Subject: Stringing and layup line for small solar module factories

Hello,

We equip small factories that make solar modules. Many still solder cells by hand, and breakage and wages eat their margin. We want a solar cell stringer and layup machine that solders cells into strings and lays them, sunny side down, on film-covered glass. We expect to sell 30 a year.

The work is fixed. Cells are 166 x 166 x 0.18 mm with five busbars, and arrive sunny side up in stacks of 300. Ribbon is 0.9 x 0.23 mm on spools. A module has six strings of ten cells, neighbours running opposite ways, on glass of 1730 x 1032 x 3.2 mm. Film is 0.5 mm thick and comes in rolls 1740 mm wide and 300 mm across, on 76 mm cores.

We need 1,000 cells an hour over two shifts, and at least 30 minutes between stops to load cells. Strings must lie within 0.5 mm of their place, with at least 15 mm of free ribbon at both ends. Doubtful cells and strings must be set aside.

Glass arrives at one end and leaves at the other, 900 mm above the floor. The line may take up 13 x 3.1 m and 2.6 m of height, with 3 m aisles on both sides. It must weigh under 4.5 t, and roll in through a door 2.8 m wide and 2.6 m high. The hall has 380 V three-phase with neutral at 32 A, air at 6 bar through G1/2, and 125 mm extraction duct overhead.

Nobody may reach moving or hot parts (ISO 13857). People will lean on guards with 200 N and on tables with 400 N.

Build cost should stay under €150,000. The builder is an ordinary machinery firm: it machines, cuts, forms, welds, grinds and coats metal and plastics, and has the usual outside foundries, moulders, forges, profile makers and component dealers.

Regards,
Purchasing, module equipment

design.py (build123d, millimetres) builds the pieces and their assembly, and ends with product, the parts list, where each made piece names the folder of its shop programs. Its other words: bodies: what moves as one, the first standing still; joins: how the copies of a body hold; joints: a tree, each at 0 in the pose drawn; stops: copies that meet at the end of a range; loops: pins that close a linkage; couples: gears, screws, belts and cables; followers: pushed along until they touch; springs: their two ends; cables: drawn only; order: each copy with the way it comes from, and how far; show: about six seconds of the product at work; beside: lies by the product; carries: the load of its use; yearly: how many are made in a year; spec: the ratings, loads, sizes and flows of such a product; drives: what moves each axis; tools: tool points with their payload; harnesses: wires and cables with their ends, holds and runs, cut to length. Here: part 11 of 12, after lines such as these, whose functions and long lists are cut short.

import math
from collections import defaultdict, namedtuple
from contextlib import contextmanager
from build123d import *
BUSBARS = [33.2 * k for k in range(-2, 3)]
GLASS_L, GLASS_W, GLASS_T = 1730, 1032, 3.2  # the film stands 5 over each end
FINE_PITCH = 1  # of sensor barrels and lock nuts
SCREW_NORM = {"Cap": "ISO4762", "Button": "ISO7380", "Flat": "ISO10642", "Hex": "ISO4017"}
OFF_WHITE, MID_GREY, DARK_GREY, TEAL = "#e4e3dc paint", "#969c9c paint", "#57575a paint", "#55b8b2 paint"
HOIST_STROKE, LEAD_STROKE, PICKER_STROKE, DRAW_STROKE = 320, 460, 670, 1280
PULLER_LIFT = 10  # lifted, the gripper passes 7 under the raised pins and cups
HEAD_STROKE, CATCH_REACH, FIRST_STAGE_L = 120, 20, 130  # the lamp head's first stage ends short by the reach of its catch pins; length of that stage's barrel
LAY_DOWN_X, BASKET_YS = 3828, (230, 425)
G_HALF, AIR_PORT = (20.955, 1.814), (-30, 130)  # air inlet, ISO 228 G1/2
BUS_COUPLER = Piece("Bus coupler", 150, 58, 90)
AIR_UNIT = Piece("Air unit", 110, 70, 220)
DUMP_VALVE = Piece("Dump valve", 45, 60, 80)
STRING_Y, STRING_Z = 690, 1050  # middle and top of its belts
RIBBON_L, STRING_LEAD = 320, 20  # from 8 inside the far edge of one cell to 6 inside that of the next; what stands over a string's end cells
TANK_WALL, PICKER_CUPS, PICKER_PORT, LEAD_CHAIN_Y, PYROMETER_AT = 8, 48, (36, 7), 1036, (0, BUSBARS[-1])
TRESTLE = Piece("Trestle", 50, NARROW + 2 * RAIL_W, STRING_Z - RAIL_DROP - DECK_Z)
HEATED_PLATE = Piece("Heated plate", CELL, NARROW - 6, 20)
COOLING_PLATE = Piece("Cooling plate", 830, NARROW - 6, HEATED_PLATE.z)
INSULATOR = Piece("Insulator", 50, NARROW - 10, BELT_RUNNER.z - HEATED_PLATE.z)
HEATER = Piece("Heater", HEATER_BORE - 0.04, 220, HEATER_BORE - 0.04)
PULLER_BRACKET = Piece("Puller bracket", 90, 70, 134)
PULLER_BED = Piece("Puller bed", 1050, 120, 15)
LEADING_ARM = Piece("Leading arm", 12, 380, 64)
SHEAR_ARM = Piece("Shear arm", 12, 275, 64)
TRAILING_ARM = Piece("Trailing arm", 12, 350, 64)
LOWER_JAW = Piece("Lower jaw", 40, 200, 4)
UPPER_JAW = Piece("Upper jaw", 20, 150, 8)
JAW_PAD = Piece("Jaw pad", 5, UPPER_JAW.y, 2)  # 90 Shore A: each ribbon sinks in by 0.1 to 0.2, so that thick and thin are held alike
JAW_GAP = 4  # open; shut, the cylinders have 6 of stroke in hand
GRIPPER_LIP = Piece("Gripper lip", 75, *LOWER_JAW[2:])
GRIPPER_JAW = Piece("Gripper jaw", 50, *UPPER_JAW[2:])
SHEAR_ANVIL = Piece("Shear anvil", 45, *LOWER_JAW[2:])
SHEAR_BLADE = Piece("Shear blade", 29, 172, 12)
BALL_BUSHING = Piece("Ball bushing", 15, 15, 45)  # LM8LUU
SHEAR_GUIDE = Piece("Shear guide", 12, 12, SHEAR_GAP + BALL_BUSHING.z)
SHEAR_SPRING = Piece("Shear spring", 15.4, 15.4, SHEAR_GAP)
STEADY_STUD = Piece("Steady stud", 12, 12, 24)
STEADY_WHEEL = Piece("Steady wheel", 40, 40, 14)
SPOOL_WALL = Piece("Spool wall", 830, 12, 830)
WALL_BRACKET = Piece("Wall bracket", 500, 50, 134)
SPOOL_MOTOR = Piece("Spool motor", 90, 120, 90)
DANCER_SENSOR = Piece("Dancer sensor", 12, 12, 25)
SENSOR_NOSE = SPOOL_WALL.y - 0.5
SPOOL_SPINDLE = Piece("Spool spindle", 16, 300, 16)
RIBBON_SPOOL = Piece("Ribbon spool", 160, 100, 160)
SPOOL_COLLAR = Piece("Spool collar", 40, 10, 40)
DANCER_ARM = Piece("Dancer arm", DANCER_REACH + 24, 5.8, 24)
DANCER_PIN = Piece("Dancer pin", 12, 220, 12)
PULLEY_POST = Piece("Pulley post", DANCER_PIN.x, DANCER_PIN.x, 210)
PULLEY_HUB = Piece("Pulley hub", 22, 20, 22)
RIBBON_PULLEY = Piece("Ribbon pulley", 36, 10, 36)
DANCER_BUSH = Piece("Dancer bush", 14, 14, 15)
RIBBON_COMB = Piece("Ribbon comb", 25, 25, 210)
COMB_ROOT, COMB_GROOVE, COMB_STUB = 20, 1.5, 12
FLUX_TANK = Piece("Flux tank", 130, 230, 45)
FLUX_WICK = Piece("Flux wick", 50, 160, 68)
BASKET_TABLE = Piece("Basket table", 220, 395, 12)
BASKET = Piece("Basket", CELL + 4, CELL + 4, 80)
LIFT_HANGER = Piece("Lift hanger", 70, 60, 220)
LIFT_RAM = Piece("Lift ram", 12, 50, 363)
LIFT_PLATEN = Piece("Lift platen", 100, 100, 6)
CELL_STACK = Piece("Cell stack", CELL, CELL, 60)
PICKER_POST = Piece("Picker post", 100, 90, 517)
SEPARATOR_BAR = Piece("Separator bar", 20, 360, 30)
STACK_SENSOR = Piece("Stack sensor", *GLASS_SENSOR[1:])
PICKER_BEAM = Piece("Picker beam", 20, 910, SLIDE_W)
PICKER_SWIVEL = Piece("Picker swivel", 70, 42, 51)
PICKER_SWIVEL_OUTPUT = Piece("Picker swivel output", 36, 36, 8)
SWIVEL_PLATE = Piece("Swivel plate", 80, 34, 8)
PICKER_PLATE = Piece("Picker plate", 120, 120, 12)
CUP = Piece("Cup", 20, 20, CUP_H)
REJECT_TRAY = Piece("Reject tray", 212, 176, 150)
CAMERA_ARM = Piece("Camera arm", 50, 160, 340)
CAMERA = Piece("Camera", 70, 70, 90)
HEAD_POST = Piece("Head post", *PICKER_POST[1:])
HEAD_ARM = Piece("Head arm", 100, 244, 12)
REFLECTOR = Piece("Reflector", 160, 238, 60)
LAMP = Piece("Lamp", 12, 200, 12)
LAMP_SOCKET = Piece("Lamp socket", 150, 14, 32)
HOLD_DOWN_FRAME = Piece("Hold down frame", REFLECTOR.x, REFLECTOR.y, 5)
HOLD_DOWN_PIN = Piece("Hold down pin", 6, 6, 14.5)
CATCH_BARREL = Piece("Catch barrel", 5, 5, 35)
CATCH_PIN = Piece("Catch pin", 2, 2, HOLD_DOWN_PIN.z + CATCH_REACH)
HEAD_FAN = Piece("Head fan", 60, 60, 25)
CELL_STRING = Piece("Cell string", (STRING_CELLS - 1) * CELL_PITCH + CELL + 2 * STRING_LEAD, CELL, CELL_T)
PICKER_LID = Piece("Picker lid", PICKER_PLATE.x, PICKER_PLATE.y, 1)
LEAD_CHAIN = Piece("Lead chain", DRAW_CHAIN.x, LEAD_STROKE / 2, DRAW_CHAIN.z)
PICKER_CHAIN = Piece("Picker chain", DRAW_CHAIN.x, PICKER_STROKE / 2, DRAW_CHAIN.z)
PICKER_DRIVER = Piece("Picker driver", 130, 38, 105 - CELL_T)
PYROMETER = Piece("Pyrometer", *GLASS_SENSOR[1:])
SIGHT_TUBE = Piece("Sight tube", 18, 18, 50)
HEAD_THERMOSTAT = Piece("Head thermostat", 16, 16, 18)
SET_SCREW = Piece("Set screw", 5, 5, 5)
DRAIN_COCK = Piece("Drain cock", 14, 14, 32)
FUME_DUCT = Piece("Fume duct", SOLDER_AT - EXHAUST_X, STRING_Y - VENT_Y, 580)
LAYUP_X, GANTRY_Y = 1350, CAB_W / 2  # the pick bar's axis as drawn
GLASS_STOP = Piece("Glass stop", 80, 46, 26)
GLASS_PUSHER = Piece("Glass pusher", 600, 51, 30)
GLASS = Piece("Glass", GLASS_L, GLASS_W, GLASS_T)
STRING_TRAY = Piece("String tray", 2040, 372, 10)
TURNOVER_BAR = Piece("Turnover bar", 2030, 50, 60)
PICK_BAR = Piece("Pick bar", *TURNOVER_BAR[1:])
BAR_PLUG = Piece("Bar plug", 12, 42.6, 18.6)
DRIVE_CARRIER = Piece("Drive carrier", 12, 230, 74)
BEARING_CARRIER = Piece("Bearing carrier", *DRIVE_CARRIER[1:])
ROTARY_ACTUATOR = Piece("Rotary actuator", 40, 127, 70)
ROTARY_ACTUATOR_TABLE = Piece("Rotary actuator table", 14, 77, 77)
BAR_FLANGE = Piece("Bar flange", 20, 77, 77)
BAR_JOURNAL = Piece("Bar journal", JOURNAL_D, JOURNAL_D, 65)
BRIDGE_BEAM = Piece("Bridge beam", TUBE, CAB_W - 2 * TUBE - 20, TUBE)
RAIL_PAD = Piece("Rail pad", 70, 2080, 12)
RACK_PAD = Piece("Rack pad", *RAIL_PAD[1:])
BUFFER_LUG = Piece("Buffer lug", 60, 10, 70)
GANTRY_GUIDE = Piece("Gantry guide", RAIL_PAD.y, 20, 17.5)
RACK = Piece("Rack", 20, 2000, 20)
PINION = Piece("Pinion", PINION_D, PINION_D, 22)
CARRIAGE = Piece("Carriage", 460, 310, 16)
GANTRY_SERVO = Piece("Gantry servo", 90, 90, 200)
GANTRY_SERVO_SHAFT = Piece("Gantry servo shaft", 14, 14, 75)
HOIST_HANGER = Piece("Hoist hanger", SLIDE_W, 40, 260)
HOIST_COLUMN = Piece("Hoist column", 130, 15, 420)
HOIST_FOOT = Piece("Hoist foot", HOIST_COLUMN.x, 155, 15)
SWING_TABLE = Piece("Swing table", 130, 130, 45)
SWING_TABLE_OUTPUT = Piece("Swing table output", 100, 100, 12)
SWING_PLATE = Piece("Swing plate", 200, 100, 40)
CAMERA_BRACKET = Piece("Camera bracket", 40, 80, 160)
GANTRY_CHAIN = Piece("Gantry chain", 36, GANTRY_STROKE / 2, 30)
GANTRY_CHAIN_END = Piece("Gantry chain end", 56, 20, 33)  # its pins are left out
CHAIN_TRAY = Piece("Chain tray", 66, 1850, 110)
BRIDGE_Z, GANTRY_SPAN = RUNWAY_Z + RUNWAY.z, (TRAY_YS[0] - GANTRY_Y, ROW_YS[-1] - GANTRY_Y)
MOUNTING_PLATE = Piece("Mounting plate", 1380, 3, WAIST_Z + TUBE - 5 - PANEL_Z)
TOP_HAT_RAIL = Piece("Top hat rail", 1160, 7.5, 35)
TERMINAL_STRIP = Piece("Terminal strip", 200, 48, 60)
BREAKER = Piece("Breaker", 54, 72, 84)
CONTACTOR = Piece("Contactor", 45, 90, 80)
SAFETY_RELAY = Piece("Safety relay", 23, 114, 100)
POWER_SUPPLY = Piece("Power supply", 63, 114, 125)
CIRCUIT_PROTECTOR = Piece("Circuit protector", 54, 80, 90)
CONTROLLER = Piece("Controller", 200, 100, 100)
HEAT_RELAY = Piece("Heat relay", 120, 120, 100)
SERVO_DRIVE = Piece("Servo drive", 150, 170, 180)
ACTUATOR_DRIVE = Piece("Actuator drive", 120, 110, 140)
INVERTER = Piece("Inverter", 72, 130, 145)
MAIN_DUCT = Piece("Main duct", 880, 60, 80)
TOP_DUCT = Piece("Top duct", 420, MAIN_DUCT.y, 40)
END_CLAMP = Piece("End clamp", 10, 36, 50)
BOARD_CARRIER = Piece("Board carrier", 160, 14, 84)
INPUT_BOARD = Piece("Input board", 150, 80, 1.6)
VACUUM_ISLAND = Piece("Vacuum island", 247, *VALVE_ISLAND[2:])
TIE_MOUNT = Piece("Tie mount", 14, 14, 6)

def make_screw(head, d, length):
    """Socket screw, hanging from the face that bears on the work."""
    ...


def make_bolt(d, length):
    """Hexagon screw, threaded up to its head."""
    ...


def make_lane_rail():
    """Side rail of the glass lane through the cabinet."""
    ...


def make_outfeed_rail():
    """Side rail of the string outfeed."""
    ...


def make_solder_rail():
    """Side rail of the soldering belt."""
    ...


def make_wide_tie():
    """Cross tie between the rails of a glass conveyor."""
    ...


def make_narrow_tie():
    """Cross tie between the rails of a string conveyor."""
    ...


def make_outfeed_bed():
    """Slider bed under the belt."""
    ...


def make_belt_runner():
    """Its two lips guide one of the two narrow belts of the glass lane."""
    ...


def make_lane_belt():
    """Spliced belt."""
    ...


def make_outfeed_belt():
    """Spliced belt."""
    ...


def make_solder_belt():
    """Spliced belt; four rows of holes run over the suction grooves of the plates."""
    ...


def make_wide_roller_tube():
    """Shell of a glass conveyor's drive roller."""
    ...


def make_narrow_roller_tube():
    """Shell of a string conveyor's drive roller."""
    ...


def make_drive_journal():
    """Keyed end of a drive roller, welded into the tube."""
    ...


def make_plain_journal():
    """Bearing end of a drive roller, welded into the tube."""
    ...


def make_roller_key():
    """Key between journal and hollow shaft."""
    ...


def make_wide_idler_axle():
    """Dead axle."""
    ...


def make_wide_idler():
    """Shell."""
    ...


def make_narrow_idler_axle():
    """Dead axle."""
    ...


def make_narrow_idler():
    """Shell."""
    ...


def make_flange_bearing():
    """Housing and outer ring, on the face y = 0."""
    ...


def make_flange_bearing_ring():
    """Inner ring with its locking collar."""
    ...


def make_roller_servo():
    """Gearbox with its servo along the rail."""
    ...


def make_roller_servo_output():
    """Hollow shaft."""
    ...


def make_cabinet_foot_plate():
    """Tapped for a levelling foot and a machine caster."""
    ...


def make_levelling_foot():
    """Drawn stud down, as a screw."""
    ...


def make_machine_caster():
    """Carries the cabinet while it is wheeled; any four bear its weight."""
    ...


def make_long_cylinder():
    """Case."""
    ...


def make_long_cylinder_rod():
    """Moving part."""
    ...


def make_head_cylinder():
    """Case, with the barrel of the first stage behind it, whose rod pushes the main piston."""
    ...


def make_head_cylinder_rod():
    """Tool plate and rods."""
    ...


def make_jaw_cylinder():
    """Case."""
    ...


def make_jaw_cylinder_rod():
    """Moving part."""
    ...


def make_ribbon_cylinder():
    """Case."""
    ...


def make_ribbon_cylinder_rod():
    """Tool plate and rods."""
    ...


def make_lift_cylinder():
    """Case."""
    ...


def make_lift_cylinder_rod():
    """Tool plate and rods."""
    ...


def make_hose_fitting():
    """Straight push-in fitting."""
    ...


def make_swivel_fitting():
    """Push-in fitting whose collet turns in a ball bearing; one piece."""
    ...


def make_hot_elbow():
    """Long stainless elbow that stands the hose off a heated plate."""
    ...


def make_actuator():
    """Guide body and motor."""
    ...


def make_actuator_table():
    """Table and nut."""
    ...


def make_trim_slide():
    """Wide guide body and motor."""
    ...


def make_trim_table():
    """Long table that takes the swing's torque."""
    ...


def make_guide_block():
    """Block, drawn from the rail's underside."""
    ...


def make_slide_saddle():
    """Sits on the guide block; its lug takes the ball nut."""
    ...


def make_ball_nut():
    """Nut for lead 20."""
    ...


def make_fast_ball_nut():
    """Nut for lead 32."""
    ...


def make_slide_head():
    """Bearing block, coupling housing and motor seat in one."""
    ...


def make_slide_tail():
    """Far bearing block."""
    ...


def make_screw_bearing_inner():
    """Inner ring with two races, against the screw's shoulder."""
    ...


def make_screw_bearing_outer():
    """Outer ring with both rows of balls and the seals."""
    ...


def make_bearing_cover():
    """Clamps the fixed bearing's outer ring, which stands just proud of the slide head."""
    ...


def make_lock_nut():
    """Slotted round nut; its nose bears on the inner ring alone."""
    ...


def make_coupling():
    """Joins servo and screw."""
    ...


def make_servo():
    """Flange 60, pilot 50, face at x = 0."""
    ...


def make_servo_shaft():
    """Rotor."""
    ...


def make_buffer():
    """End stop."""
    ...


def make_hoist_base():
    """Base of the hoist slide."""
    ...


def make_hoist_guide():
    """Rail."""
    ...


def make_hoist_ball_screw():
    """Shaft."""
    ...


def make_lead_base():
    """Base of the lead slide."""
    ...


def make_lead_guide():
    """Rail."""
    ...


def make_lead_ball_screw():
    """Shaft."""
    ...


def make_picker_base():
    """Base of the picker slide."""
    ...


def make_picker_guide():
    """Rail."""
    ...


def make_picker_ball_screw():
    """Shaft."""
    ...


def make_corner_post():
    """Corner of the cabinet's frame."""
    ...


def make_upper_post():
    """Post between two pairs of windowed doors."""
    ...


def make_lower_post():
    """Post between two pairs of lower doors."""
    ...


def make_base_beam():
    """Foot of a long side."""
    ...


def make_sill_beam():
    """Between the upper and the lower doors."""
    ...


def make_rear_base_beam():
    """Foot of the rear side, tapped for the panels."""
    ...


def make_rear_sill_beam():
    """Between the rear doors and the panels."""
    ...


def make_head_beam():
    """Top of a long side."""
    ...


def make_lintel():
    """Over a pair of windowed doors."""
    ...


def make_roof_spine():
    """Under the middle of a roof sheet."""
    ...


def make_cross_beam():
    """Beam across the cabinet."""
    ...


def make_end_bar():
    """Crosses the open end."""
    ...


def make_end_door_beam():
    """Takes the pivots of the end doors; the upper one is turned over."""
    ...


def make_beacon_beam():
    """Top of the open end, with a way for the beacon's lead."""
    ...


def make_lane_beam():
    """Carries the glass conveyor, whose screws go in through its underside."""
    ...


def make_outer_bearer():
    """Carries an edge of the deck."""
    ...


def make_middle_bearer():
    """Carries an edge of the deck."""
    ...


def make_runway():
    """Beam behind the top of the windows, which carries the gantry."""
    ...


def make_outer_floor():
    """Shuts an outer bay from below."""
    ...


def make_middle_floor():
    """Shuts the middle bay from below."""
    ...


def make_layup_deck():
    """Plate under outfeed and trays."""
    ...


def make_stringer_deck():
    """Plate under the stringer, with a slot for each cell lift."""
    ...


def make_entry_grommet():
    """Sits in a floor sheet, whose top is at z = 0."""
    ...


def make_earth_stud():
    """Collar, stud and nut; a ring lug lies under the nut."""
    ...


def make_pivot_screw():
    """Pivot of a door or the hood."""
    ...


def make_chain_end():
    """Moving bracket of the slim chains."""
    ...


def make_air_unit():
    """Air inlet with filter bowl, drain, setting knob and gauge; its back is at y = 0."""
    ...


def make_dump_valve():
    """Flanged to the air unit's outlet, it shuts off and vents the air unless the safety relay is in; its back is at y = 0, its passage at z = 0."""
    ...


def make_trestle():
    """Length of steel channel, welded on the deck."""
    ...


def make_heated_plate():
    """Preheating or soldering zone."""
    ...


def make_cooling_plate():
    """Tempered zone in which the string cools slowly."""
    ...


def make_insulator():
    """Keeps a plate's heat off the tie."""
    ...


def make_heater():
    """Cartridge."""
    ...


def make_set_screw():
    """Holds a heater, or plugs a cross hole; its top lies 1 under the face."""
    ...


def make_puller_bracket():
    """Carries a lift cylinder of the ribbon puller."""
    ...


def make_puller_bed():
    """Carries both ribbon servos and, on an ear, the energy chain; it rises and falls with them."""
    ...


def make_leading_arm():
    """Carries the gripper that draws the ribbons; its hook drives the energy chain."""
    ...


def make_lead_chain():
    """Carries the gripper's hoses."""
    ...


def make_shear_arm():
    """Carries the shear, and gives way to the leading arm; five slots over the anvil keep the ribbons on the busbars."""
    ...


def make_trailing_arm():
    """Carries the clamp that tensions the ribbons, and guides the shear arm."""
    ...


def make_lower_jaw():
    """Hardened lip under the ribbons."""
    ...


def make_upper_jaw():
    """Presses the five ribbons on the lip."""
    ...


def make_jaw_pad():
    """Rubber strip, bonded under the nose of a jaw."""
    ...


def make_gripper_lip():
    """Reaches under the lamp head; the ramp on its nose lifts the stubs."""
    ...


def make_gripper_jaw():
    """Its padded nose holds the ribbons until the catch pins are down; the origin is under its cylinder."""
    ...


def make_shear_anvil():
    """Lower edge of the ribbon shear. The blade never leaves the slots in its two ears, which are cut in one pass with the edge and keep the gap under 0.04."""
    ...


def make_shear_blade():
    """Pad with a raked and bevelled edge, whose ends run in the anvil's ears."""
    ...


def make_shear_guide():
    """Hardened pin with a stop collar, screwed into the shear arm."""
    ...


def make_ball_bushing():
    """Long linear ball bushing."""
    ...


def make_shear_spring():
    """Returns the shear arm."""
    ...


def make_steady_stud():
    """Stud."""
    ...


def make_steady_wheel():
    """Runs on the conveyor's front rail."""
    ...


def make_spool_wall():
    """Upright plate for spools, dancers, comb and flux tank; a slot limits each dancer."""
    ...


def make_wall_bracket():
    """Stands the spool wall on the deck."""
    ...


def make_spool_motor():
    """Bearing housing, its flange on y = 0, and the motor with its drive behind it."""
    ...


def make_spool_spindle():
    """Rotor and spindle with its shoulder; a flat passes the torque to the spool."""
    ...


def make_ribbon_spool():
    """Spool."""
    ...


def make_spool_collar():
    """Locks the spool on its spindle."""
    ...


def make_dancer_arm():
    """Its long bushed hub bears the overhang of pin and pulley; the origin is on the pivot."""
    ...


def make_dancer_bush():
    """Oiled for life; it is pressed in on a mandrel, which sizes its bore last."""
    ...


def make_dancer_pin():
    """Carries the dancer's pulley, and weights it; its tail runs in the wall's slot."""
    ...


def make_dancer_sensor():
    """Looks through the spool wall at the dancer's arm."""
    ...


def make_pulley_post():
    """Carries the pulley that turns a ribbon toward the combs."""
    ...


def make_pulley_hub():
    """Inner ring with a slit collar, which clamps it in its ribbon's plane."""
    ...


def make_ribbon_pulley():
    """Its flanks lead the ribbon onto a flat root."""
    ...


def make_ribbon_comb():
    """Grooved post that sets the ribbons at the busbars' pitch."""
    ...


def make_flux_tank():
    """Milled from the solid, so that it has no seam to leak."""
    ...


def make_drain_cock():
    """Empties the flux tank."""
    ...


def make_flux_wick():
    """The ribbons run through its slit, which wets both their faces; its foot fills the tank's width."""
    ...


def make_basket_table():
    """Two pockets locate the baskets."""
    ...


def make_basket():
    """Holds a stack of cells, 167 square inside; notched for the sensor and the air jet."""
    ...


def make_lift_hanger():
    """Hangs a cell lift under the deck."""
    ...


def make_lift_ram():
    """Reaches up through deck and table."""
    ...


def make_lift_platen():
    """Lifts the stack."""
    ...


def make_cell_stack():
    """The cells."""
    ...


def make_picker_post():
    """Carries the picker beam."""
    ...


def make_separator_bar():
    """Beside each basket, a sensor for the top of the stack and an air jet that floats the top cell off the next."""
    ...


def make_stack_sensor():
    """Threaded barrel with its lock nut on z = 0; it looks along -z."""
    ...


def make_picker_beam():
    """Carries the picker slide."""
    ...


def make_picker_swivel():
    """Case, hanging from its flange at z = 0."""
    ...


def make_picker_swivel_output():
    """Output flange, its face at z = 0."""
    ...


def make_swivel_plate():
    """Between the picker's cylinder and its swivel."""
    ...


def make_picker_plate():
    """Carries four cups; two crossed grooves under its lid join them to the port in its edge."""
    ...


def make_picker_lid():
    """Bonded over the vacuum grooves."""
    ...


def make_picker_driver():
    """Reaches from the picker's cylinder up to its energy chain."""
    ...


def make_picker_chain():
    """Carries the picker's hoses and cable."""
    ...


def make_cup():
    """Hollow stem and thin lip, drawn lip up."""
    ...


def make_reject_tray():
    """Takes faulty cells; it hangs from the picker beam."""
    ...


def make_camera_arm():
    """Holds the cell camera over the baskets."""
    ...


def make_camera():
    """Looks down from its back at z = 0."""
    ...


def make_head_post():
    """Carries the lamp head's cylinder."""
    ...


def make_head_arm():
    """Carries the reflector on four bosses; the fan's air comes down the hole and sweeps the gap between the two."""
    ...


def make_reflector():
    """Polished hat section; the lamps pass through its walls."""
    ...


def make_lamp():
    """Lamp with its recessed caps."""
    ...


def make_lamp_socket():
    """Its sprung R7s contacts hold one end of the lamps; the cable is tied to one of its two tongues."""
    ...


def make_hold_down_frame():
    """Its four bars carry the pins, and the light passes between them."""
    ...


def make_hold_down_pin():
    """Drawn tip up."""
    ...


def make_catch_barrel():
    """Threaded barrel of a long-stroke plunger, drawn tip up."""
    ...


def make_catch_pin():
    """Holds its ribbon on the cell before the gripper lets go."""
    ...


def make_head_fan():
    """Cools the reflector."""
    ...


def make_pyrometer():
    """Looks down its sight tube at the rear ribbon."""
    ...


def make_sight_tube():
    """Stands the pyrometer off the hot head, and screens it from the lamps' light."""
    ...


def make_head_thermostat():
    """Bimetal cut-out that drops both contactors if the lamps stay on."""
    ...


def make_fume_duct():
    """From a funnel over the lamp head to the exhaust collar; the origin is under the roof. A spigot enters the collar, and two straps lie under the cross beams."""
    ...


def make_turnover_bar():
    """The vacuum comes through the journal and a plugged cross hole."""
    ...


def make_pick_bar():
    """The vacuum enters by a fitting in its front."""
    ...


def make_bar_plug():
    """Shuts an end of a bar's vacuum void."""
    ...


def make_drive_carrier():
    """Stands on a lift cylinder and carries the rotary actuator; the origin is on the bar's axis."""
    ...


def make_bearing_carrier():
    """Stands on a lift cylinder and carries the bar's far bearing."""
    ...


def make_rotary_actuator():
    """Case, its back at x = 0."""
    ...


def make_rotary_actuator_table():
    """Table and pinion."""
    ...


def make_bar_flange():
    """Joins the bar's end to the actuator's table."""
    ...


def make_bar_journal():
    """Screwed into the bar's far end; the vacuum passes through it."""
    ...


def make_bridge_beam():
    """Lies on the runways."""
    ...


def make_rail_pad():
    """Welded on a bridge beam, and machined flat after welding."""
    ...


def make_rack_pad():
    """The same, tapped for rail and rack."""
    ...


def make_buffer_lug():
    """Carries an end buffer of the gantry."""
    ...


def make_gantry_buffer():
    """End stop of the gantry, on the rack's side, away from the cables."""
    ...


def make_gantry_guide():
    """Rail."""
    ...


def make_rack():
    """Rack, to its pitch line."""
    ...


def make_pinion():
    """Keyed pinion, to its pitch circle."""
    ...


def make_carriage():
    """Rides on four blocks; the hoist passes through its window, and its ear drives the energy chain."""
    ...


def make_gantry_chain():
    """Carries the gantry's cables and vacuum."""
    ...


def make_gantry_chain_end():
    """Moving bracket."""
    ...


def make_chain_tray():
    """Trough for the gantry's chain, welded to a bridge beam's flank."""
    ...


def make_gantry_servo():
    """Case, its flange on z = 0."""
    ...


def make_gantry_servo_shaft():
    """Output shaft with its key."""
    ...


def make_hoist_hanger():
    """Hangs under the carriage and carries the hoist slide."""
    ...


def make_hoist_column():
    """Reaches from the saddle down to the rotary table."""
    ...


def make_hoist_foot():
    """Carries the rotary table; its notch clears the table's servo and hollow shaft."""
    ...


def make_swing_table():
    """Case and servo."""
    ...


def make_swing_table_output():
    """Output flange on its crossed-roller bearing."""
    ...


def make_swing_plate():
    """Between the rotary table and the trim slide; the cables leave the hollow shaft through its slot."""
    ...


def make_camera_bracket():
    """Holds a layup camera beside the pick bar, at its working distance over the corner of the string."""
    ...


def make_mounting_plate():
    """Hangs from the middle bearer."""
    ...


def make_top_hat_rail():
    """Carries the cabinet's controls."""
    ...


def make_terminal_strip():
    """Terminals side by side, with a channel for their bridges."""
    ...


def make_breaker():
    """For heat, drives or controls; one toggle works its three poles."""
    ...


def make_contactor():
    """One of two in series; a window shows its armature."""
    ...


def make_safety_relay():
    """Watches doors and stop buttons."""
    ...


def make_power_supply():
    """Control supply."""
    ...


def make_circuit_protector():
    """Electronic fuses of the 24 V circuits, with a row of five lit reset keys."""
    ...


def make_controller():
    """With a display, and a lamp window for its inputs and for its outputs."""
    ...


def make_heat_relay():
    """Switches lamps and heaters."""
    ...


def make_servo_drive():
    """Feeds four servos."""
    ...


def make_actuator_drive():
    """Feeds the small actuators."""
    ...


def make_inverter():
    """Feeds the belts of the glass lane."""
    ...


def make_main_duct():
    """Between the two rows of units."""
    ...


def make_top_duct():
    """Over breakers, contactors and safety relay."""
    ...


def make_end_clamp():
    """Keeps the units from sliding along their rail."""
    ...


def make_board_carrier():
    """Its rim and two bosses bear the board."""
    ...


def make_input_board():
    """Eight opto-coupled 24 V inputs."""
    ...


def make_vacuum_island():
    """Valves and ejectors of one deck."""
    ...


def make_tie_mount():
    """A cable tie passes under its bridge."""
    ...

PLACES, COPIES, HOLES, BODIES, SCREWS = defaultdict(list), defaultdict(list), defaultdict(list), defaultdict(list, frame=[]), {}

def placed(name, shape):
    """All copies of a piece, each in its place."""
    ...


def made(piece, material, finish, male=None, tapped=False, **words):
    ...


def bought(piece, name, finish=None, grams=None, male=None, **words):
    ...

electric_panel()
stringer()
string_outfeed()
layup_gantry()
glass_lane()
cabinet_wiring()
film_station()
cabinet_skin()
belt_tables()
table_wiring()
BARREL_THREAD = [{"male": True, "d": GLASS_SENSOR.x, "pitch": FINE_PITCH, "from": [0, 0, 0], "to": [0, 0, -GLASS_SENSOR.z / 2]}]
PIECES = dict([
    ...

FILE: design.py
    bought(BUS_COUPLER, "fieldbus coupler 24 V, 16 inputs, 16 outputs with a supply of their own, for DIN rail", "#505054 plastic", 350),
    bought(AIR_UNIT, "filter regulator with lock-out valve and gauge, G1/2", "#b8b8b4 paint", 950, threads=[{"male": False, "d": G_HALF[0], "pitch": G_HALF[1], "from": [-AIR_UNIT.x / 2, *AIR_PORT], "to": [15 - AIR_UNIT.x / 2, *AIR_PORT]}]),
    bought(DUMP_VALVE, "two-channel safety dump valve 3/2, normally closed, 24 V 3 W, with soft start and silencer", "#b8b8b4 paint", 480),
    made(TRESTLE, "mild steel S235", OFF_WHITE),
    made(HEATED_PLATE, "aluminium 6061-T6", "aluminium"),
    made(COOLING_PLATE, "aluminium 6061-T6", "aluminium"),
    made(INSULATOR, "PEEK", "#b9a583 plastic"),
    bought(HEATER, "cartridge heater 10 x 220, 220 V 600 W, with thermocouple and thermal cut-out", "stainless steel", 80),
    made(PULLER_BRACKET, "aluminium 6061-T6", "aluminium"),
    made(PULLER_BED, "aluminium 6061-T6", "aluminium"),
    made(LEADING_ARM, "aluminium 6061-T6", "aluminium"),
    made(SHEAR_ARM, "aluminium 6061-T6", "aluminium", tapped=True),
    made(TRAILING_ARM, "aluminium 6061-T6", "aluminium"),
    made(LOWER_JAW, "tool steel D2", "steel"),
    made(UPPER_JAW, "tool steel D2", "steel"),
    made(JAW_PAD, "rubber HNBR", "black rubber"),
    made(GRIPPER_LIP, "tool steel D2", "steel"),
    made(GRIPPER_JAW, "aluminium 6061-T6", "aluminium"),
    made(SHEAR_ANVIL, "tool steel D2", "steel"),
    made(SHEAR_BLADE, "tool steel D2", "steel"),
    bought(BALL_BUSHING, "linear ball bushing LM8LUU, 8 x 15 x 45", "steel", 31),
    bought(DANCER_BUSH, "oiled sintered bronze bush 10 x 14 x 15", "bronze", 8, material="sintered bronze"),
    made(SHEAR_GUIDE, "case-hardening steel 16MnCr5", "steel", male=(6, 9), tapped=True),
    bought(SHEAR_SPRING, "compression spring 1.2 x 15.4 x 62 free, 10 coils", "steel", 5, material="spring steel"),
    bought(STEADY_STUD, "track roller 40 x 14 on a stud M6", "steel", 25, (6, 9)),
    bought(STEADY_WHEEL, "track roller 40 x 14 on a stud M6", "white plastic", 30),
    made(SPOOL_WALL, "aluminium 6061-T6", "aluminium", tapped=True),
    made(WALL_BRACKET, "aluminium 6061-T6", "aluminium"),
    bought(SPOOL_MOTOR, "spool drive: closed-loop stepper motor 24 V 20 W, 1.2 N m, with CAN driver and spindle 16 x 270 in two ball bearings", "black paint", 1400),
    bought(SPOOL_SPINDLE, "spool drive: closed-loop stepper motor 24 V 20 W, 1.2 N m, with CAN driver and spindle 16 x 270 in two ball bearings", "steel", 620),
    bought(RIBBON_SPOOL, "spool of tinned copper ribbon 0.9 x 0.23, bore 16", "tin", 4500),
    bought(SPOOL_COLLAR, "quick-release shaft clip, bore 16", "black plastic", 20),
    made(DANCER_ARM, "aluminium 6061-T6", "aluminium"),
    made(DANCER_PIN, "stainless steel 304", "stainless steel"),
    bought(DANCER_SENSOR, "flush inductive all-metal proximity sensor M12 x 1, 24 V, range 3, with lead", "stainless steel", 25,
           threads=[{"male": True, "d": DANCER_SENSOR.x, "pitch": FINE_PITCH, "from": [0, 0, 0], "to": [0, 0, -SENSOR_NOSE]}]),
    made(PULLEY_POST, "stainless steel 304", "stainless steel", male=(8, COMB_STUB)),
    bought(PULLEY_HUB, "ribbon guide pulley 36 x 10 on a ball bearing with clamp collar, bore 12", "steel", 22),
    bought(RIBBON_PULLEY, "ribbon guide pulley 36 x 10 on a ball bearing with clamp collar, bore 12", "black plastic", 10),
    made(RIBBON_COMB, "stainless steel 304", "stainless steel", male=(8, 12)),
    made(FLUX_TANK, "PTFE", "white plastic"),

    bought(FLUX_WICK, "polyester felt wick 50 x 160 x 68, slit, on a foot 113 wide", "#e8dca8 plastic", 150, material="felt"),
    made(BASKET_TABLE, "aluminium 6061-T6", "aluminium"),
    made(BASKET, "aluminium 5052-H32", "aluminium"),
    made(LIFT_HANGER, "aluminium 6061-T6", "aluminium"),
    made(LIFT_RAM, "aluminium 6061-T6", "aluminium"),
    made(LIFT_PLATEN, "acetal (POM)", "white plastic"),
    bought(CELL_STACK, "stack of 300 solar cells 166 x 166", "#1c2a6e plastic", 3400, prop=True),
    made(PICKER_POST, "aluminium 6061-T6", "aluminium"),
    made(SEPARATOR_BAR, "aluminium 6061-T6", "aluminium"),
    bought(STACK_SENSOR, "laser diffuse sensor M12 x 1, 24 V, background suppression, range 30", "stainless steel", 30, threads=BARREL_THREAD),
    made(PICKER_BEAM, "aluminium 6061-T6", "aluminium"),
    bought(PICKER_SWIVEL, "hollow rotary stepper actuator 42 mm, 24 V 15 W, flanged", "black paint", 380),
    bought(PICKER_SWIVEL_OUTPUT, "hollow rotary stepper actuator 42 mm, 24 V 15 W, flanged", "steel", 130),
    made(SWIVEL_PLATE, "aluminium 6061-T6", "aluminium"),
    made(PICKER_PLATE, "aluminium 6061-T6", "aluminium"),
    made(PICKER_LID, "aluminium 5052-H32", "aluminium"),
    made(PICKER_DRIVER, "aluminium 5052-H32", "aluminium"),
    bought(PICKER_CHAIN, "energy chain, inside 21 x 19, bend radius 60, 19 links, with fixed bracket", "black plastic", 150, material="PA6", flexible=True),
    bought(LEAD_CHAIN, "energy chain, inside 21 x 19, bend radius 60, 16 links, with fixed bracket", "black plastic", 120, material="PA6", flexible=True),
    bought(CUP, "silicone bellows suction cup 20 with stem M5", "#e88a50 plastic", 6, (5, 6)),
    made(REJECT_TRAY, "aluminium 5052-H32", "aluminium"),
    made(CAMERA_ARM, "aluminium 6061-T6", "aluminium"),
    bought(CAMERA, "GigE camera 5 MP with lens and ring light, 24 V 8 W", "black paint", 330),
    made(HEAD_POST, "aluminium 6061-T6", "aluminium"),
    made(HEAD_ARM, "aluminium 6061-T6", "aluminium"),
    made(REFLECTOR, "stainless steel 304", "stainless steel"),
    bought(LAMP, "short-wave quartz lamp 220 V 1000 W, caps R7s", "#f0b070 plastic", 35),
    bought(LAMP_SOCKET, "ceramic lamp holder strip, four sprung R7s, with strain relief and an earth terminal on its fixing screw", "white plastic", 130),
    made(HOLD_DOWN_FRAME, "stainless steel 304", "stainless steel"),
    bought(HOLD_DOWN_PIN, "stainless spring plunger M4, 1.5 N, stroke 3", "stainless steel", 2, (4, 5)),
    bought(CATCH_BARREL, "stainless long-stroke spring plunger M5, 1 to 2 N, stroke 22", "stainless steel", 5, (CATCH_BARREL.x, CATCH_BARREL.z)),
    bought(CATCH_PIN, "stainless long-stroke spring plunger M5, 1 to 2 N, stroke 22", "stainless steel", 1),
    bought(HEAD_FAN, "fan 60 x 25, 24 V 3 W", "black plastic", 60),
    bought(PYROMETER, "infrared temperature sensor M12 x 1, 24 V, 0 to 400 C", "stainless steel", 40, threads=BARREL_THREAD),
    made(SIGHT_TUBE, "stainless steel 303", "stainless steel", threads=[{**BARREL_THREAD[0], "to": [0, 0, -HEAD_ARM.z]},
                                                                        {**BARREL_THREAD[0], "male": False, "from": [0, 0, SIGHT_TUBE.z], "to": [0, 0, SIGHT_TUBE.z - PYROMETER.z / 2 - 2]}]),
    bought(HEAD_THERMOSTAT, "bimetal thermal cut-out 75 C, 1 NC, hand reset, stud M4", "white plastic", 8, (4, 6)),
    bought(FUME_DUCT, "spiral duct 125 with three bends, an intake funnel 250, a spigot and two hanger straps", "zinc steel", 5100),
    bought(SET_SCREW, "flat-point set screw M5 x 5", "blackened steel", 1, (5, 6)),
    bought(DRAIN_COCK, "PTFE drain cock M8", "white plastic", 12, (8, TANK_WALL)),
    bought(CELL_STRING, "string of ten solar cells with five ribbons", "#1c2a6e plastic", 130, prop=True),
    made(GLASS_STOP, "acetal (POM)", "white plastic"),
    made(GLASS_PUSHER, "acetal (POM)", "white plastic"),
    bought(GLASS, "solar glass 1730 x 1032 x 3.2", "clear", 14300, material="glass", prop=True),
    made(STRING_TRAY, "aluminium 6061-T6", "aluminium"),
    made(TURNOVER_BAR, "aluminium 6063-T6", "aluminium", tapped=True),
    made(PICK_BAR, "aluminium 6063-T6", "aluminium"),
    bought(BAR_PLUG, "rectangular sealing plug 40 x 16", "black rubber", 9, material="rubber NBR"),
    made(DRIVE_CARRIER, "aluminium 6061-T6", "aluminium"),
    made(BEARING_CARRIER, "aluminium 6061-T6", "aluminium"),
    bought(ROTARY_ACTUATOR, "pneumatic rotary table actuator size 40, 180 degrees, with shock absorbers", "aluminium", 950),
    bought(ROTARY_ACTUATOR_TABLE, "pneumatic rotary table actuator size 40, 180 degrees, with shock absorbers", "aluminium", 340),
    made(BAR_FLANGE, "aluminium 6061-T6", "aluminium"),
    made(BAR_JOURNAL, "steel C45", "blackened steel", male=(8, 14), tapped=True),
    made(BRIDGE_BEAM, "mild steel S235", OFF_WHITE),
    made(RAIL_PAD, "mild steel S235", OFF_WHITE),
    made(RACK_PAD, "mild steel S235", OFF_WHITE),
    made(BUFFER_LUG, "mild steel S235", OFF_WHITE),
    bought(GANTRY_GUIDE, "profile rail guide size 20 with long wiped block", "steel", 4600),
    bought(RACK, "rack and pinion set, module 2, 20 teeth", "blackened steel", 5600),
    bought(PINION, "rack and pinion set, module 2, 20 teeth", "blackened steel", 190),
    made(CARRIAGE, "aluminium 6061-T6", "aluminium"),
    bought(GANTRY_CHAIN, "energy chain, inside 33 x 27, bend radius 75, 39 links, with fixed bracket", "black plastic", 520, material="PA6", flexible=True),
    bought(GANTRY_CHAIN_END, "end bracket with tie tongue, for a link 36 x 30", "black plastic", 30),
    made(CHAIN_TRAY, "mild steel S235", OFF_WHITE),
    bought(GANTRY_SERVO, "servo motor 220 V 400 W with planetary gearbox 10:1", "black paint", 2900),
    bought(GANTRY_SERVO_SHAFT, "servo motor 220 V 400 W with planetary gearbox 10:1", "steel", 180),
    made(HOIST_HANGER, "aluminium 6061-T6", "aluminium"),
    made(HOIST_COLUMN, "aluminium 6061-T6", "aluminium"),
    made(HOIST_FOOT, "aluminium 6061-T6", "aluminium"),
    bought(SWING_TABLE, "hollow rotary table 130 with planetary reducer 100:1 and servo 220 V 400 W", "black paint", 3600),
    bought(SWING_TABLE_OUTPUT, "hollow rotary table 130 with planetary reducer 100:1 and servo 220 V 400 W", "steel", 1200),
    made(SWING_PLATE, "aluminium 6061-T6", "aluminium"),
    made(CAMERA_BRACKET, "aluminium 6061-T6", "aluminium"),
    made(MOUNTING_PLATE, "mild steel S235", "zinc steel"),
    bought(TOP_HAT_RAIL, "top-hat rail EN 60715 35 x 7.5 x 1160", "zinc steel", 400),
    bought(TERMINAL_STRIP, "terminal strip, 32 three-tier terminals with earth terminals, for DIN rail", "#9a9a98 plastic", 400),
    bought(BREAKER, "circuit breaker 3-pole 16 A, for DIN rail", "white plastic", 330),
    bought(CONTACTOR, "contactor 4-pole 25 A with mirror contact, coil 24 V, for DIN rail", "#505054 plastic", 400),
    bought(SAFETY_RELAY, "safety relay 24 V, two channels, for DIN rail", "#d8c020 plastic", 200),
    bought(POWER_SUPPLY, "power supply 24 V 20 A, for DIN rail", "aluminium", 1000),
    bought(CIRCUIT_PROTECTOR, "electronic fuse 24 V with two inputs and six channels, 4 x 3 A and 2 x 5 A, for DIN rail", "#9a9a98 plastic", 180),
    bought(CONTROLLER, "PLC 24 V with fieldbus master, 16 inputs, 16 outputs, 4 PoE ports, for DIN rail", "#505054 plastic", 900),
    bought(HEAT_RELAY, "fieldbus solid-state relay bank, 7 x 220 V 10 A with output fuses, 4 x 8 A and 3 x 4 A, 4 thermocouple inputs, for DIN rail", "black plastic", 1200),
    bought(SERVO_DRIVE, "four-axis servo drive 220 V, 4 x 400 W, safe torque off, for DIN rail", "#505054 plastic", 3200),
    bought(ACTUATOR_DRIVE, "six-axis drive 24 V for actuators and stepper, CAN port with a supply of its own, for DIN rail", "#505054 plastic", 900),
    bought(INVERTER, "frequency inverter 380 V 0.75 kW, for DIN rail", "#505054 plastic", 1000),
    bought(MAIN_DUCT, "self-adhesive slotted cable duct 80 x 60 x 880 with lid", "#a8aaa8 plastic", 580),
    bought(TOP_DUCT, "self-adhesive slotted cable duct 40 x 60 x 420 with lid", "#a8aaa8 plastic", 200),
    bought(END_CLAMP, "end clamp for DIN rail", "#9a9a98 plastic", 10),
    bought(BOARD_CARRIER, "board carrier 150 x 80 with two M3 inserts, for DIN rail", "#3f8f5a plastic", 90),
    made(INPUT_BOARD, "FR4", "green plastic"),
    bought(VACUUM_ISLAND, "fieldbus valve island 24 V, nine 5/2 valves and two twin ejectors with check valves and vacuum switches", "#c9c9c6 plastic", 1400),
    bought(TIE_MOUNT, "cable tie mount with stud M4", "black plastic", 2, (4, 6)),
    *[(name, {"bought": f"{SCREW_NORM[head]} M{d}x{length}"}) for name, (head, d, length) in SCREWS.items()],
])

DANCERS, SPOOLS = ([f"{name} {k}" for k in range(1, len(BUSBARS) + 1)] for name in ("dancer", "spool"))
SHOW = [
    {"move": {"front door 2": 90, "front door 4": 90, "front door 5": 90, "hood": 60, "loading belt": 360, "station belt": -360, "transfer belt": 360, "glass belt": -360, "glass stop": 20,
              "film jaw": 10, "picker": STRING_Y - BASKET_YS[1], "puller lift": PULLER_LIFT, "leading arm": LEAD_STROKE, "turnover lift": 100}, "seconds": 1},
    {"move": {"film draw": 600, "film feed": -900, "film roll": 230, "front pusher": 20, "rear pusher": 20, "cell lift 1": 8, "picker lift": 100, "ribbon gripper": JAW_GAP, "turnover": 180}, "seconds": 1},
    {"move": {"film draw": GLASS_W, "film feed": -1550, "film roll": 395, "picker lift": 0, "leading arm": LEAD_STROKE - RIBBON_L, "puller lift": 0, "turnover lift": 0, "gantry": STRING_Y - GANTRY_Y,
              **dict.fromkeys(SPOOLS, 153), **dict.fromkeys(DANCERS, 59)}, "seconds": 1},
    {"move": {"film knife": 40, "lamp head": HEAD_STROKE - CATCH_REACH, "ribbon clamp": JAW_GAP, "hoist": 73, **dict.fromkeys(SPOOLS, 305), **dict.fromkeys(DANCERS, 0)}, "seconds": 0.5},
    {"move": {"film knife": 0, "ribbon shear": 10, "ribbon gripper": 0}, "seconds": 0.2},
    {"move": {"film draw": DRAW_STROKE, "ribbon shear": 0, "leading arm": 0, "trailing arm": -40, "picker": 0, "picker swivel": 3, "hoist": 0}, "seconds": 0.5},
    {"move": {"film jaw": 0, "lamp head": HEAD_STROKE, "picker lift": 100, "gantry": 0}, "seconds": 0.5},
    {"move": {"picker lift": 0, "lamp head": 0}, "seconds": 0.3},
    {"move": {"swing": 180, "solder belt": 250, "outfeed belt": 240, "film draw": 0, "trailing arm": 0}, "seconds": 1.5},
    {"move": {"gantry": GANTRY_SPAN[1], "trim": 20}, "seconds": 0.8},
    {"move": {"hoist": HOIST_STROKE}, "seconds": 0.8},
]


if __name__ == "__main__":
    assembly = Compound(children=[
        *placed("Base beam", make_base_beam()),  # Base beam
        *placed("Lower post", make_lower_post()),  # Lower post
        *placed("Sill beam", make_sill_beam()),  # Sill beam
        *placed("Upper post", make_upper_post()),  # Upper post
        *placed("Head beam", make_head_beam()),  # Head beam
        *placed("Corner post", make_corner_post()),  # Corner post
        *placed("Lintel", make_lintel()),  # Lintel
        *placed("Cabinet foot plate", make_cabinet_foot_plate()),  # Cabinet foot plate
        *placed("End door beam", make_end_door_beam()),  # End door beam
        *placed("Cross beam", make_cross_beam()),  # Cross beam
        *placed("Lane beam", make_lane_beam()),  # Lane beam
        *placed("Beacon beam", make_beacon_beam()),  # Beacon beam
        *placed("End bar", make_end_bar()),  # End bar
        *placed("Rear base beam", make_rear_base_beam()),  # Rear base beam
        *placed("Rear sill beam", make_rear_sill_beam()),  # Rear sill beam
        *placed("Roof spine", make_roof_spine()),  # Roof spine
        *placed("Runway", make_runway()),  # Runway
        *placed("Outer bearer", make_outer_bearer()),  # Outer bearer
        *placed("Outer floor", make_outer_floor()),  # Outer floor
        *placed("Middle bearer", make_middle_bearer()),  # Middle bearer
        *placed("Middle floor", make_middle_floor()),  # Middle floor
        *placed("Earth stud", make_earth_stud()),  # Earth stud
        *placed("Bridge beam", make_bridge_beam()),  # Bridge beam
        *placed("Rail pad", make_rail_pad()),  # Rail pad
        *placed("Rack pad", make_rack_pad()),  # Rack pad
        *placed("Chain tray", make_chain_tray()),  # Chain tray
        *placed("Buffer lug", make_buffer_lug()),  # Buffer lug
        *placed("Levelling foot", make_levelling_foot()),  # Levelling foot
        *placed("Machine caster", make_machine_caster()),  # Machine caster
        *placed("Entry grommet", make_entry_grommet()),  # Entry grommet
        *placed("Mounting plate", make_mounting_plate()),  # Mounting plate
        *placed("Top hat rail", make_top_hat_rail()),  # Top hat rail
        *placed("Button screw M5x10", make_screw("Button", 5, 10)),  # Button screw M5x10
        *placed("End clamp", make_end_clamp()),  # End clamp
        *placed("Servo drive", make_servo_drive()),  # Servo drive
        *placed("Actuator drive", make_actuator_drive()),  # Actuator drive
        *placed("Inverter", make_inverter()),  # Inverter
        *placed("Heat relay", make_heat_relay()),  # Heat relay
        *placed("Terminal strip", make_terminal_strip()),  # Terminal strip
        *placed("Circuit protector", make_circuit_protector()),  # Circuit protector
        *placed("Breaker", make_breaker()),  # Breaker
        *placed("Contactor", make_contactor()),  # Contactor
        *placed("Safety relay", make_safety_relay()),  # Safety relay
        *placed("Power supply", make_power_supply()),  # Power supply
        *placed("Controller", make_controller()),  # Controller
        *placed("Board carrier", make_board_carrier()),  # Board carrier
        *placed("Main duct", make_main_duct()),  # Main duct
        *placed("Top duct", make_top_duct()),  # Top duct
        *placed("Input board", make_input_board()),  # Input board
        *placed("Cap screw M3x6", make_screw("Cap", 3, 6)),  # Cap screw M3x6
        *placed("Air unit", make_air_unit()),  # Air unit
        *placed("Cap screw M5x70", make_screw("Cap", 5, 70)),  # Cap screw M5x70
        *placed("Dump valve", make_dump_valve()),  # Dump valve
        *placed("Cap screw M8x16", make_screw("Cap", 8, 16)),  # Cap screw M8x16
        *placed("Stringer deck", make_stringer_deck()),  # Stringer deck
        *placed("Trestle", make_trestle()),  # Trestle
        *placed("Solder rail", make_solder_rail()),  # Solder rail
        *placed("Narrow tie", make_narrow_tie()),  # Narrow tie
        *placed("Narrow roller tube", make_narrow_roller_tube()),  # Narrow roller tube
        *placed("Drive journal", make_drive_journal()),  # Drive journal
        *placed("Plain journal", make_plain_journal()),  # Plain journal
        *placed("Narrow idler axle", make_narrow_idler_axle()),  # Narrow idler axle
        *placed("Narrow idler", make_narrow_idler()),  # Narrow idler
        *placed("Insulator", make_insulator()),  # Insulator
        *placed("Heated plate", make_heated_plate()),  # Heated plate
        *placed("Hot elbow", make_hot_elbow()),  # Hot elbow
        *placed("Heater", make_heater()),  # Heater
        *placed("Cap screw M5x30", make_screw("Cap", 5, 30)),  # Cap screw M5x30
        *placed("Cooling plate", make_cooling_plate()),  # Cooling plate
        *placed("Solder belt", make_solder_belt()),  # Solder belt
        *placed("Cap screw M8x35", make_screw("Cap", 8, 35)),  # Cap screw M8x35
        *placed("Hex screw M8x60", make_bolt(8, 60)),  # Hex screw M8x60
        *placed("Flange bearing", make_flange_bearing()),  # Flange bearing
        *placed("Flange bearing ring", make_flange_bearing_ring()),  # Flange bearing ring
        *placed("Roller key", make_roller_key()),  # Roller key
        *placed("Roller servo", make_roller_servo()),  # Roller servo
        *placed("Roller servo output", make_roller_servo_output()),  # Roller servo output
        *placed("Cap screw M8x65", make_screw("Cap", 8, 65)),  # Cap screw M8x65
        *placed("Cap screw M6x16", make_screw("Cap", 6, 16)),  # Cap screw M6x16
        *placed("Vacuum island", make_vacuum_island()),  # Vacuum island
        *placed("Cap screw M4x30", make_screw("Cap", 4, 30)),  # Cap screw M4x30
        *placed("Puller bracket", make_puller_bracket()),  # Puller bracket
        *placed("Cap screw M8x20", make_screw("Cap", 8, 20)),  # Cap screw M8x20
        *placed("Lift cylinder", make_lift_cylinder()),  # Lift cylinder
        *placed("Lift cylinder rod", make_lift_cylinder_rod()),  # Lift cylinder rod
        *placed("Cap screw M6x40", make_screw("Cap", 6, 40)),  # Cap screw M6x40
        *placed("Puller bed", make_puller_bed()),  # Puller bed
        *placed("Lead base", make_lead_base()),  # Lead base
        *placed("Lead guide", make_lead_guide()),  # Lead guide
        *placed("Guide block", make_guide_block()),  # Guide block
        *placed("Cap screw M5x16", make_screw("Cap", 5, 16)),  # Cap screw M5x16
        *placed("Slide saddle", make_slide_saddle()),  # Slide saddle
        *placed("Cap screw M5x35", make_screw("Cap", 5, 35)),  # Cap screw M5x35
        *placed("Lead ball screw", make_lead_ball_screw()),  # Lead ball screw
        *placed("Ball nut", make_ball_nut()),  # Ball nut
        *placed("Button screw M5x20", make_screw("Button", 5, 20)),  # Button screw M5x20
        *placed("Slide head", make_slide_head()),  # Slide head
        *placed("Screw bearing outer", make_screw_bearing_outer()),  # Screw bearing outer
        *placed("Screw bearing inner", make_screw_bearing_inner()),  # Screw bearing inner
        *placed("Bearing cover", make_bearing_cover()),  # Bearing cover
        *placed("Flat screw M4x10", make_screw("Flat", 4, 10)),  # Flat screw M4x10
        *placed("Buffer", make_buffer()),  # Buffer
        *placed("Gantry buffer", make_gantry_buffer()),  # Gantry buffer
        *placed("Cap screw M6x65", make_screw("Cap", 6, 65)),  # Cap screw M6x65
        *placed("Slide tail", make_slide_tail()),  # Slide tail
        *placed("Lock nut", make_lock_nut()),  # Lock nut
        *placed("Coupling", make_coupling()),  # Coupling
        *placed("Servo", make_servo()),  # Servo
        *placed("Servo shaft", make_servo_shaft()),  # Servo shaft
        *placed("Cap screw M6x20", make_screw("Cap", 6, 20)),  # Cap screw M6x20
        *placed("Leading arm", make_leading_arm()),  # Leading arm
        *placed("Ribbon cylinder", make_ribbon_cylinder()),  # Ribbon cylinder
        *placed("Ribbon cylinder rod", make_ribbon_cylinder_rod()),  # Ribbon cylinder rod
        *placed("Cap screw M5x40", make_screw("Cap", 5, 40)),  # Cap screw M5x40
        *placed("Gripper jaw", make_gripper_jaw()),  # Gripper jaw
        *placed("Flat screw M5x16", make_screw("Flat", 5, 16)),  # Flat screw M5x16
        *placed("Jaw pad", make_jaw_pad()),  # Jaw pad
        *placed("Gripper lip", make_gripper_lip()),  # Gripper lip
        *placed("Steady stud", make_steady_stud()),  # Steady stud
        *placed("Steady wheel", make_steady_wheel()),  # Steady wheel
        *placed("Lead chain", make_lead_chain()),  # Lead chain
        *placed("Button screw M4x8", make_screw("Button", 4, 8)),  # Button screw M4x8
        *placed("Chain end", make_chain_end()),  # Chain end
        *placed("Cap screw M4x20", make_screw("Cap", 4, 20)),  # Cap screw M4x20
        *placed("Actuator", make_actuator()),  # Actuator
        *placed("Actuator table", make_actuator_table()),  # Actuator table
        *placed("Cap screw M4x16", make_screw("Cap", 4, 16)),  # Cap screw M4x16
        *placed("Shear arm", make_shear_arm()),  # Shear arm
        *placed("Shear blade", make_shear_blade()),  # Shear blade
        *placed("Shear anvil", make_shear_anvil()),  # Shear anvil
        *placed("Shear guide", make_shear_guide()),  # Shear guide
        *placed("Shear spring", make_shear_spring()),  # Shear spring
        *placed("Trailing arm", make_trailing_arm()),  # Trailing arm
        *placed("Ball bushing", make_ball_bushing()),  # Ball bushing
        *placed("Jaw cylinder", make_jaw_cylinder()),  # Jaw cylinder
        *placed("Jaw cylinder rod", make_jaw_cylinder_rod()),  # Jaw cylinder rod
        *placed("Upper jaw", make_upper_jaw()),  # Upper jaw
        *placed("Flat screw M4x16", make_screw("Flat", 4, 16)),  # Flat screw M4x16
        *placed("Lower jaw", make_lower_jaw()),  # Lower jaw
        *placed("Tie mount", make_tie_mount()),  # Tie mount
        *placed("Wall bracket", make_wall_bracket()),  # Wall bracket
        *placed("Spool wall", make_spool_wall()),  # Spool wall
        *placed("Spool motor", make_spool_motor()),  # Spool motor
        *placed("Spool spindle", make_spool_spindle()),  # Spool spindle
        *placed("Spool collar", make_spool_collar()),  # Spool collar
        *placed("Ribbon spool", make_ribbon_spool()),  # Ribbon spool
        *placed("Dancer arm", make_dancer_arm()),  # Dancer arm
        *placed("Dancer bush", make_dancer_bush()),  # Dancer bush
        *placed("Dancer pin", make_dancer_pin()),  # Dancer pin
        *placed("Pulley hub", make_pulley_hub()),  # Pulley hub
        *placed("Ribbon pulley", make_ribbon_pulley()),  # Ribbon pulley
        *placed("Pivot screw", make_pivot_screw()),  # Pivot screw
        *placed("Pulley post", make_pulley_post()),  # Pulley post
        *placed("Flux tank", make_flux_tank()),  # Flux tank
        *placed("Drain cock", make_drain_cock()),  # Drain cock
        *placed("Flux wick", make_flux_wick()),  # Flux wick
        *placed("Ribbon comb", make_ribbon_comb()),  # Ribbon comb
        *placed("Dancer sensor", make_dancer_sensor()),  # Dancer sensor
        *placed("Head post", make_head_post()),  # Head post
        *placed("Cap screw M8x25", make_screw("Cap", 8, 25)),  # Cap screw M8x25
        *placed("Head cylinder", make_head_cylinder()),  # Head cylinder
        *placed("Head cylinder rod", make_head_cylinder_rod()),  # Head cylinder rod
        *placed("Head arm", make_head_arm()),  # Head arm
        *placed("Reflector", make_reflector()),  # Reflector
        *placed("Head fan", make_head_fan()),  # Head fan
        *placed("Sight tube", make_sight_tube()),  # Sight tube
        *placed("Pyrometer", make_pyrometer()),  # Pyrometer
        *placed("Head thermostat", make_head_thermostat()),  # Head thermostat
        *placed("Lamp", make_lamp()),  # Lamp
        *placed("Lamp socket", make_lamp_socket()),  # Lamp socket
        *placed("Hold down frame", make_hold_down_frame()),  # Hold down frame
        *placed("Hold down pin", make_hold_down_pin()),  # Hold down pin
        *placed("Catch barrel", make_catch_barrel()),  # Catch barrel
        *placed("Catch pin", make_catch_pin()),  # Catch pin
        *placed("Cap screw M5x20", make_screw("Cap", 5, 20)),  # Cap screw M5x20
        *placed("Basket table", make_basket_table()),  # Basket table
        *placed("Cap screw M6x10", make_screw("Cap", 6, 10)),  # Cap screw M6x10
        *placed("Picker post", make_picker_post()),  # Picker post
        *placed("Separator bar", make_separator_bar()),  # Separator bar
        *placed("Hose fitting", make_hose_fitting()),  # Hose fitting
        *placed("Stack sensor", make_stack_sensor()),  # Stack sensor
        *placed("Picker beam", make_picker_beam()),  # Picker beam
        *placed("Picker base", make_picker_base()),  # Picker base
        *placed("Picker guide", make_picker_guide()),  # Picker guide
        *placed("Picker ball screw", make_picker_ball_screw()),  # Picker ball screw
        *placed("Fast ball nut", make_fast_ball_nut()),  # Fast ball nut
        *placed("Long cylinder", make_long_cylinder()),  # Long cylinder
        *placed("Long cylinder rod", make_long_cylinder_rod()),  # Long cylinder rod
        *placed("Swivel plate", make_swivel_plate()),  # Swivel plate
        *placed("Picker swivel", make_picker_swivel()),  # Picker swivel
        *placed("Picker swivel output", make_picker_swivel_output()),  # Picker swivel output
        *placed("Cap screw M4x12", make_screw("Cap", 4, 12)),  # Cap screw M4x12
        *placed("Picker plate", make_picker_plate()),  # Picker plate
        *placed("Picker lid", make_picker_lid()),  # Picker lid
        *placed("Cup", make_cup()),  # Cup
        *placed("Picker driver", make_picker_driver()),  # Picker driver
        *placed("Cap screw M5x12", make_screw("Cap", 5, 12)),  # Cap screw M5x12
        *placed("Picker chain", make_picker_chain()),  # Picker chain
        *placed("Reject tray", make_reject_tray()),  # Reject tray
        *placed("Camera arm", make_camera_arm()),  # Camera arm
        *placed("Cap screw M6x25", make_screw("Cap", 6, 25)),  # Cap screw M6x25
        *placed("Camera", make_camera()),  # Camera
        *placed("Lift hanger", make_lift_hanger()),  # Lift hanger
        *placed("Lift ram", make_lift_ram()),  # Lift ram
        *placed("Lift platen", make_lift_platen()),  # Lift platen
        *placed("Basket", make_basket()),  # Basket
        *placed("Cell stack", make_cell_stack()),  # Cell stack
        *placed("Fume duct", make_fume_duct()),  # Fume duct
        *placed("Layup deck", make_layup_deck()),  # Layup deck
        *placed("Outfeed rail", make_outfeed_rail()),  # Outfeed rail
        *placed("Outfeed bed", make_outfeed_bed()),  # Outfeed bed
        *placed("Outfeed belt", make_outfeed_belt()),  # Outfeed belt
        *placed("Hex screw M8x50", make_bolt(8, 50)),  # Hex screw M8x50
        *placed("Turnover bar", make_turnover_bar()),  # Turnover bar
        *placed("Bar plug", make_bar_plug()),  # Bar plug
        *placed("Bar flange", make_bar_flange()),  # Bar flange
        *placed("Bar journal", make_bar_journal()),  # Bar journal
        *placed("Set screw", make_set_screw()),  # Set screw
        *placed("Rotary actuator", make_rotary_actuator()),  # Rotary actuator
        *placed("Rotary actuator table", make_rotary_actuator_table()),  # Rotary actuator table

        *placed("Drive carrier", make_drive_carrier()),  # Drive carrier
        *placed("Bearing carrier", make_bearing_carrier()),  # Bearing carrier
        *placed("Swivel fitting", make_swivel_fitting()),  # Swivel fitting
        *placed("Gantry guide", make_gantry_guide()),  # Gantry guide
        *placed("Rack", make_rack()),  # Rack
        *placed("Hoist hanger", make_hoist_hanger()),  # Hoist hanger
        *placed("Hoist base", make_hoist_base()),  # Hoist base
        *placed("Hoist guide", make_hoist_guide()),  # Hoist guide
        *placed("Hoist ball screw", make_hoist_ball_screw()),  # Hoist ball screw
        *placed("Hoist column", make_hoist_column()),  # Hoist column
        *placed("Hoist foot", make_hoist_foot()),  # Hoist foot
        *placed("Swing table", make_swing_table()),  # Swing table
        *placed("Swing table output", make_swing_table_output()),  # Swing table output
        *placed("Swing plate", make_swing_plate()),  # Swing plate
        *placed("Carriage", make_carriage()),  # Carriage
        *placed("Cap screw M10x30", make_screw("Cap", 10, 30)),  # Cap screw M10x30
        *placed("Gantry servo", make_gantry_servo()),  # Gantry servo
        *placed("Gantry servo shaft", make_gantry_servo_shaft()),  # Gantry servo shaft
        *placed("Pinion", make_pinion()),  # Pinion
        *placed("Gantry chain", make_gantry_chain()),  # Gantry chain
        *placed("Gantry chain end", make_gantry_chain_end()),  # Gantry chain end
        *placed("Trim slide", make_trim_slide()),  # Trim slide
        *placed("Trim table", make_trim_table()),  # Trim table
        *placed("Pick bar", make_pick_bar()),  # Pick bar
        *placed("Camera bracket", make_camera_bracket()),  # Camera bracket
        *placed("Lane rail", make_lane_rail()),  # Lane rail
        *placed("Wide tie", make_wide_tie()),  # Wide tie
        *placed("Wide roller tube", make_wide_roller_tube()),  # Wide roller tube
        *placed("Wide idler axle", make_wide_idler_axle()),  # Wide idler axle
        *placed("Wide idler", make_wide_idler()),  # Wide idler
        *placed("Belt runner", make_belt_runner()),  # Belt runner
        *placed("Lane belt", make_lane_belt()),  # Lane belt
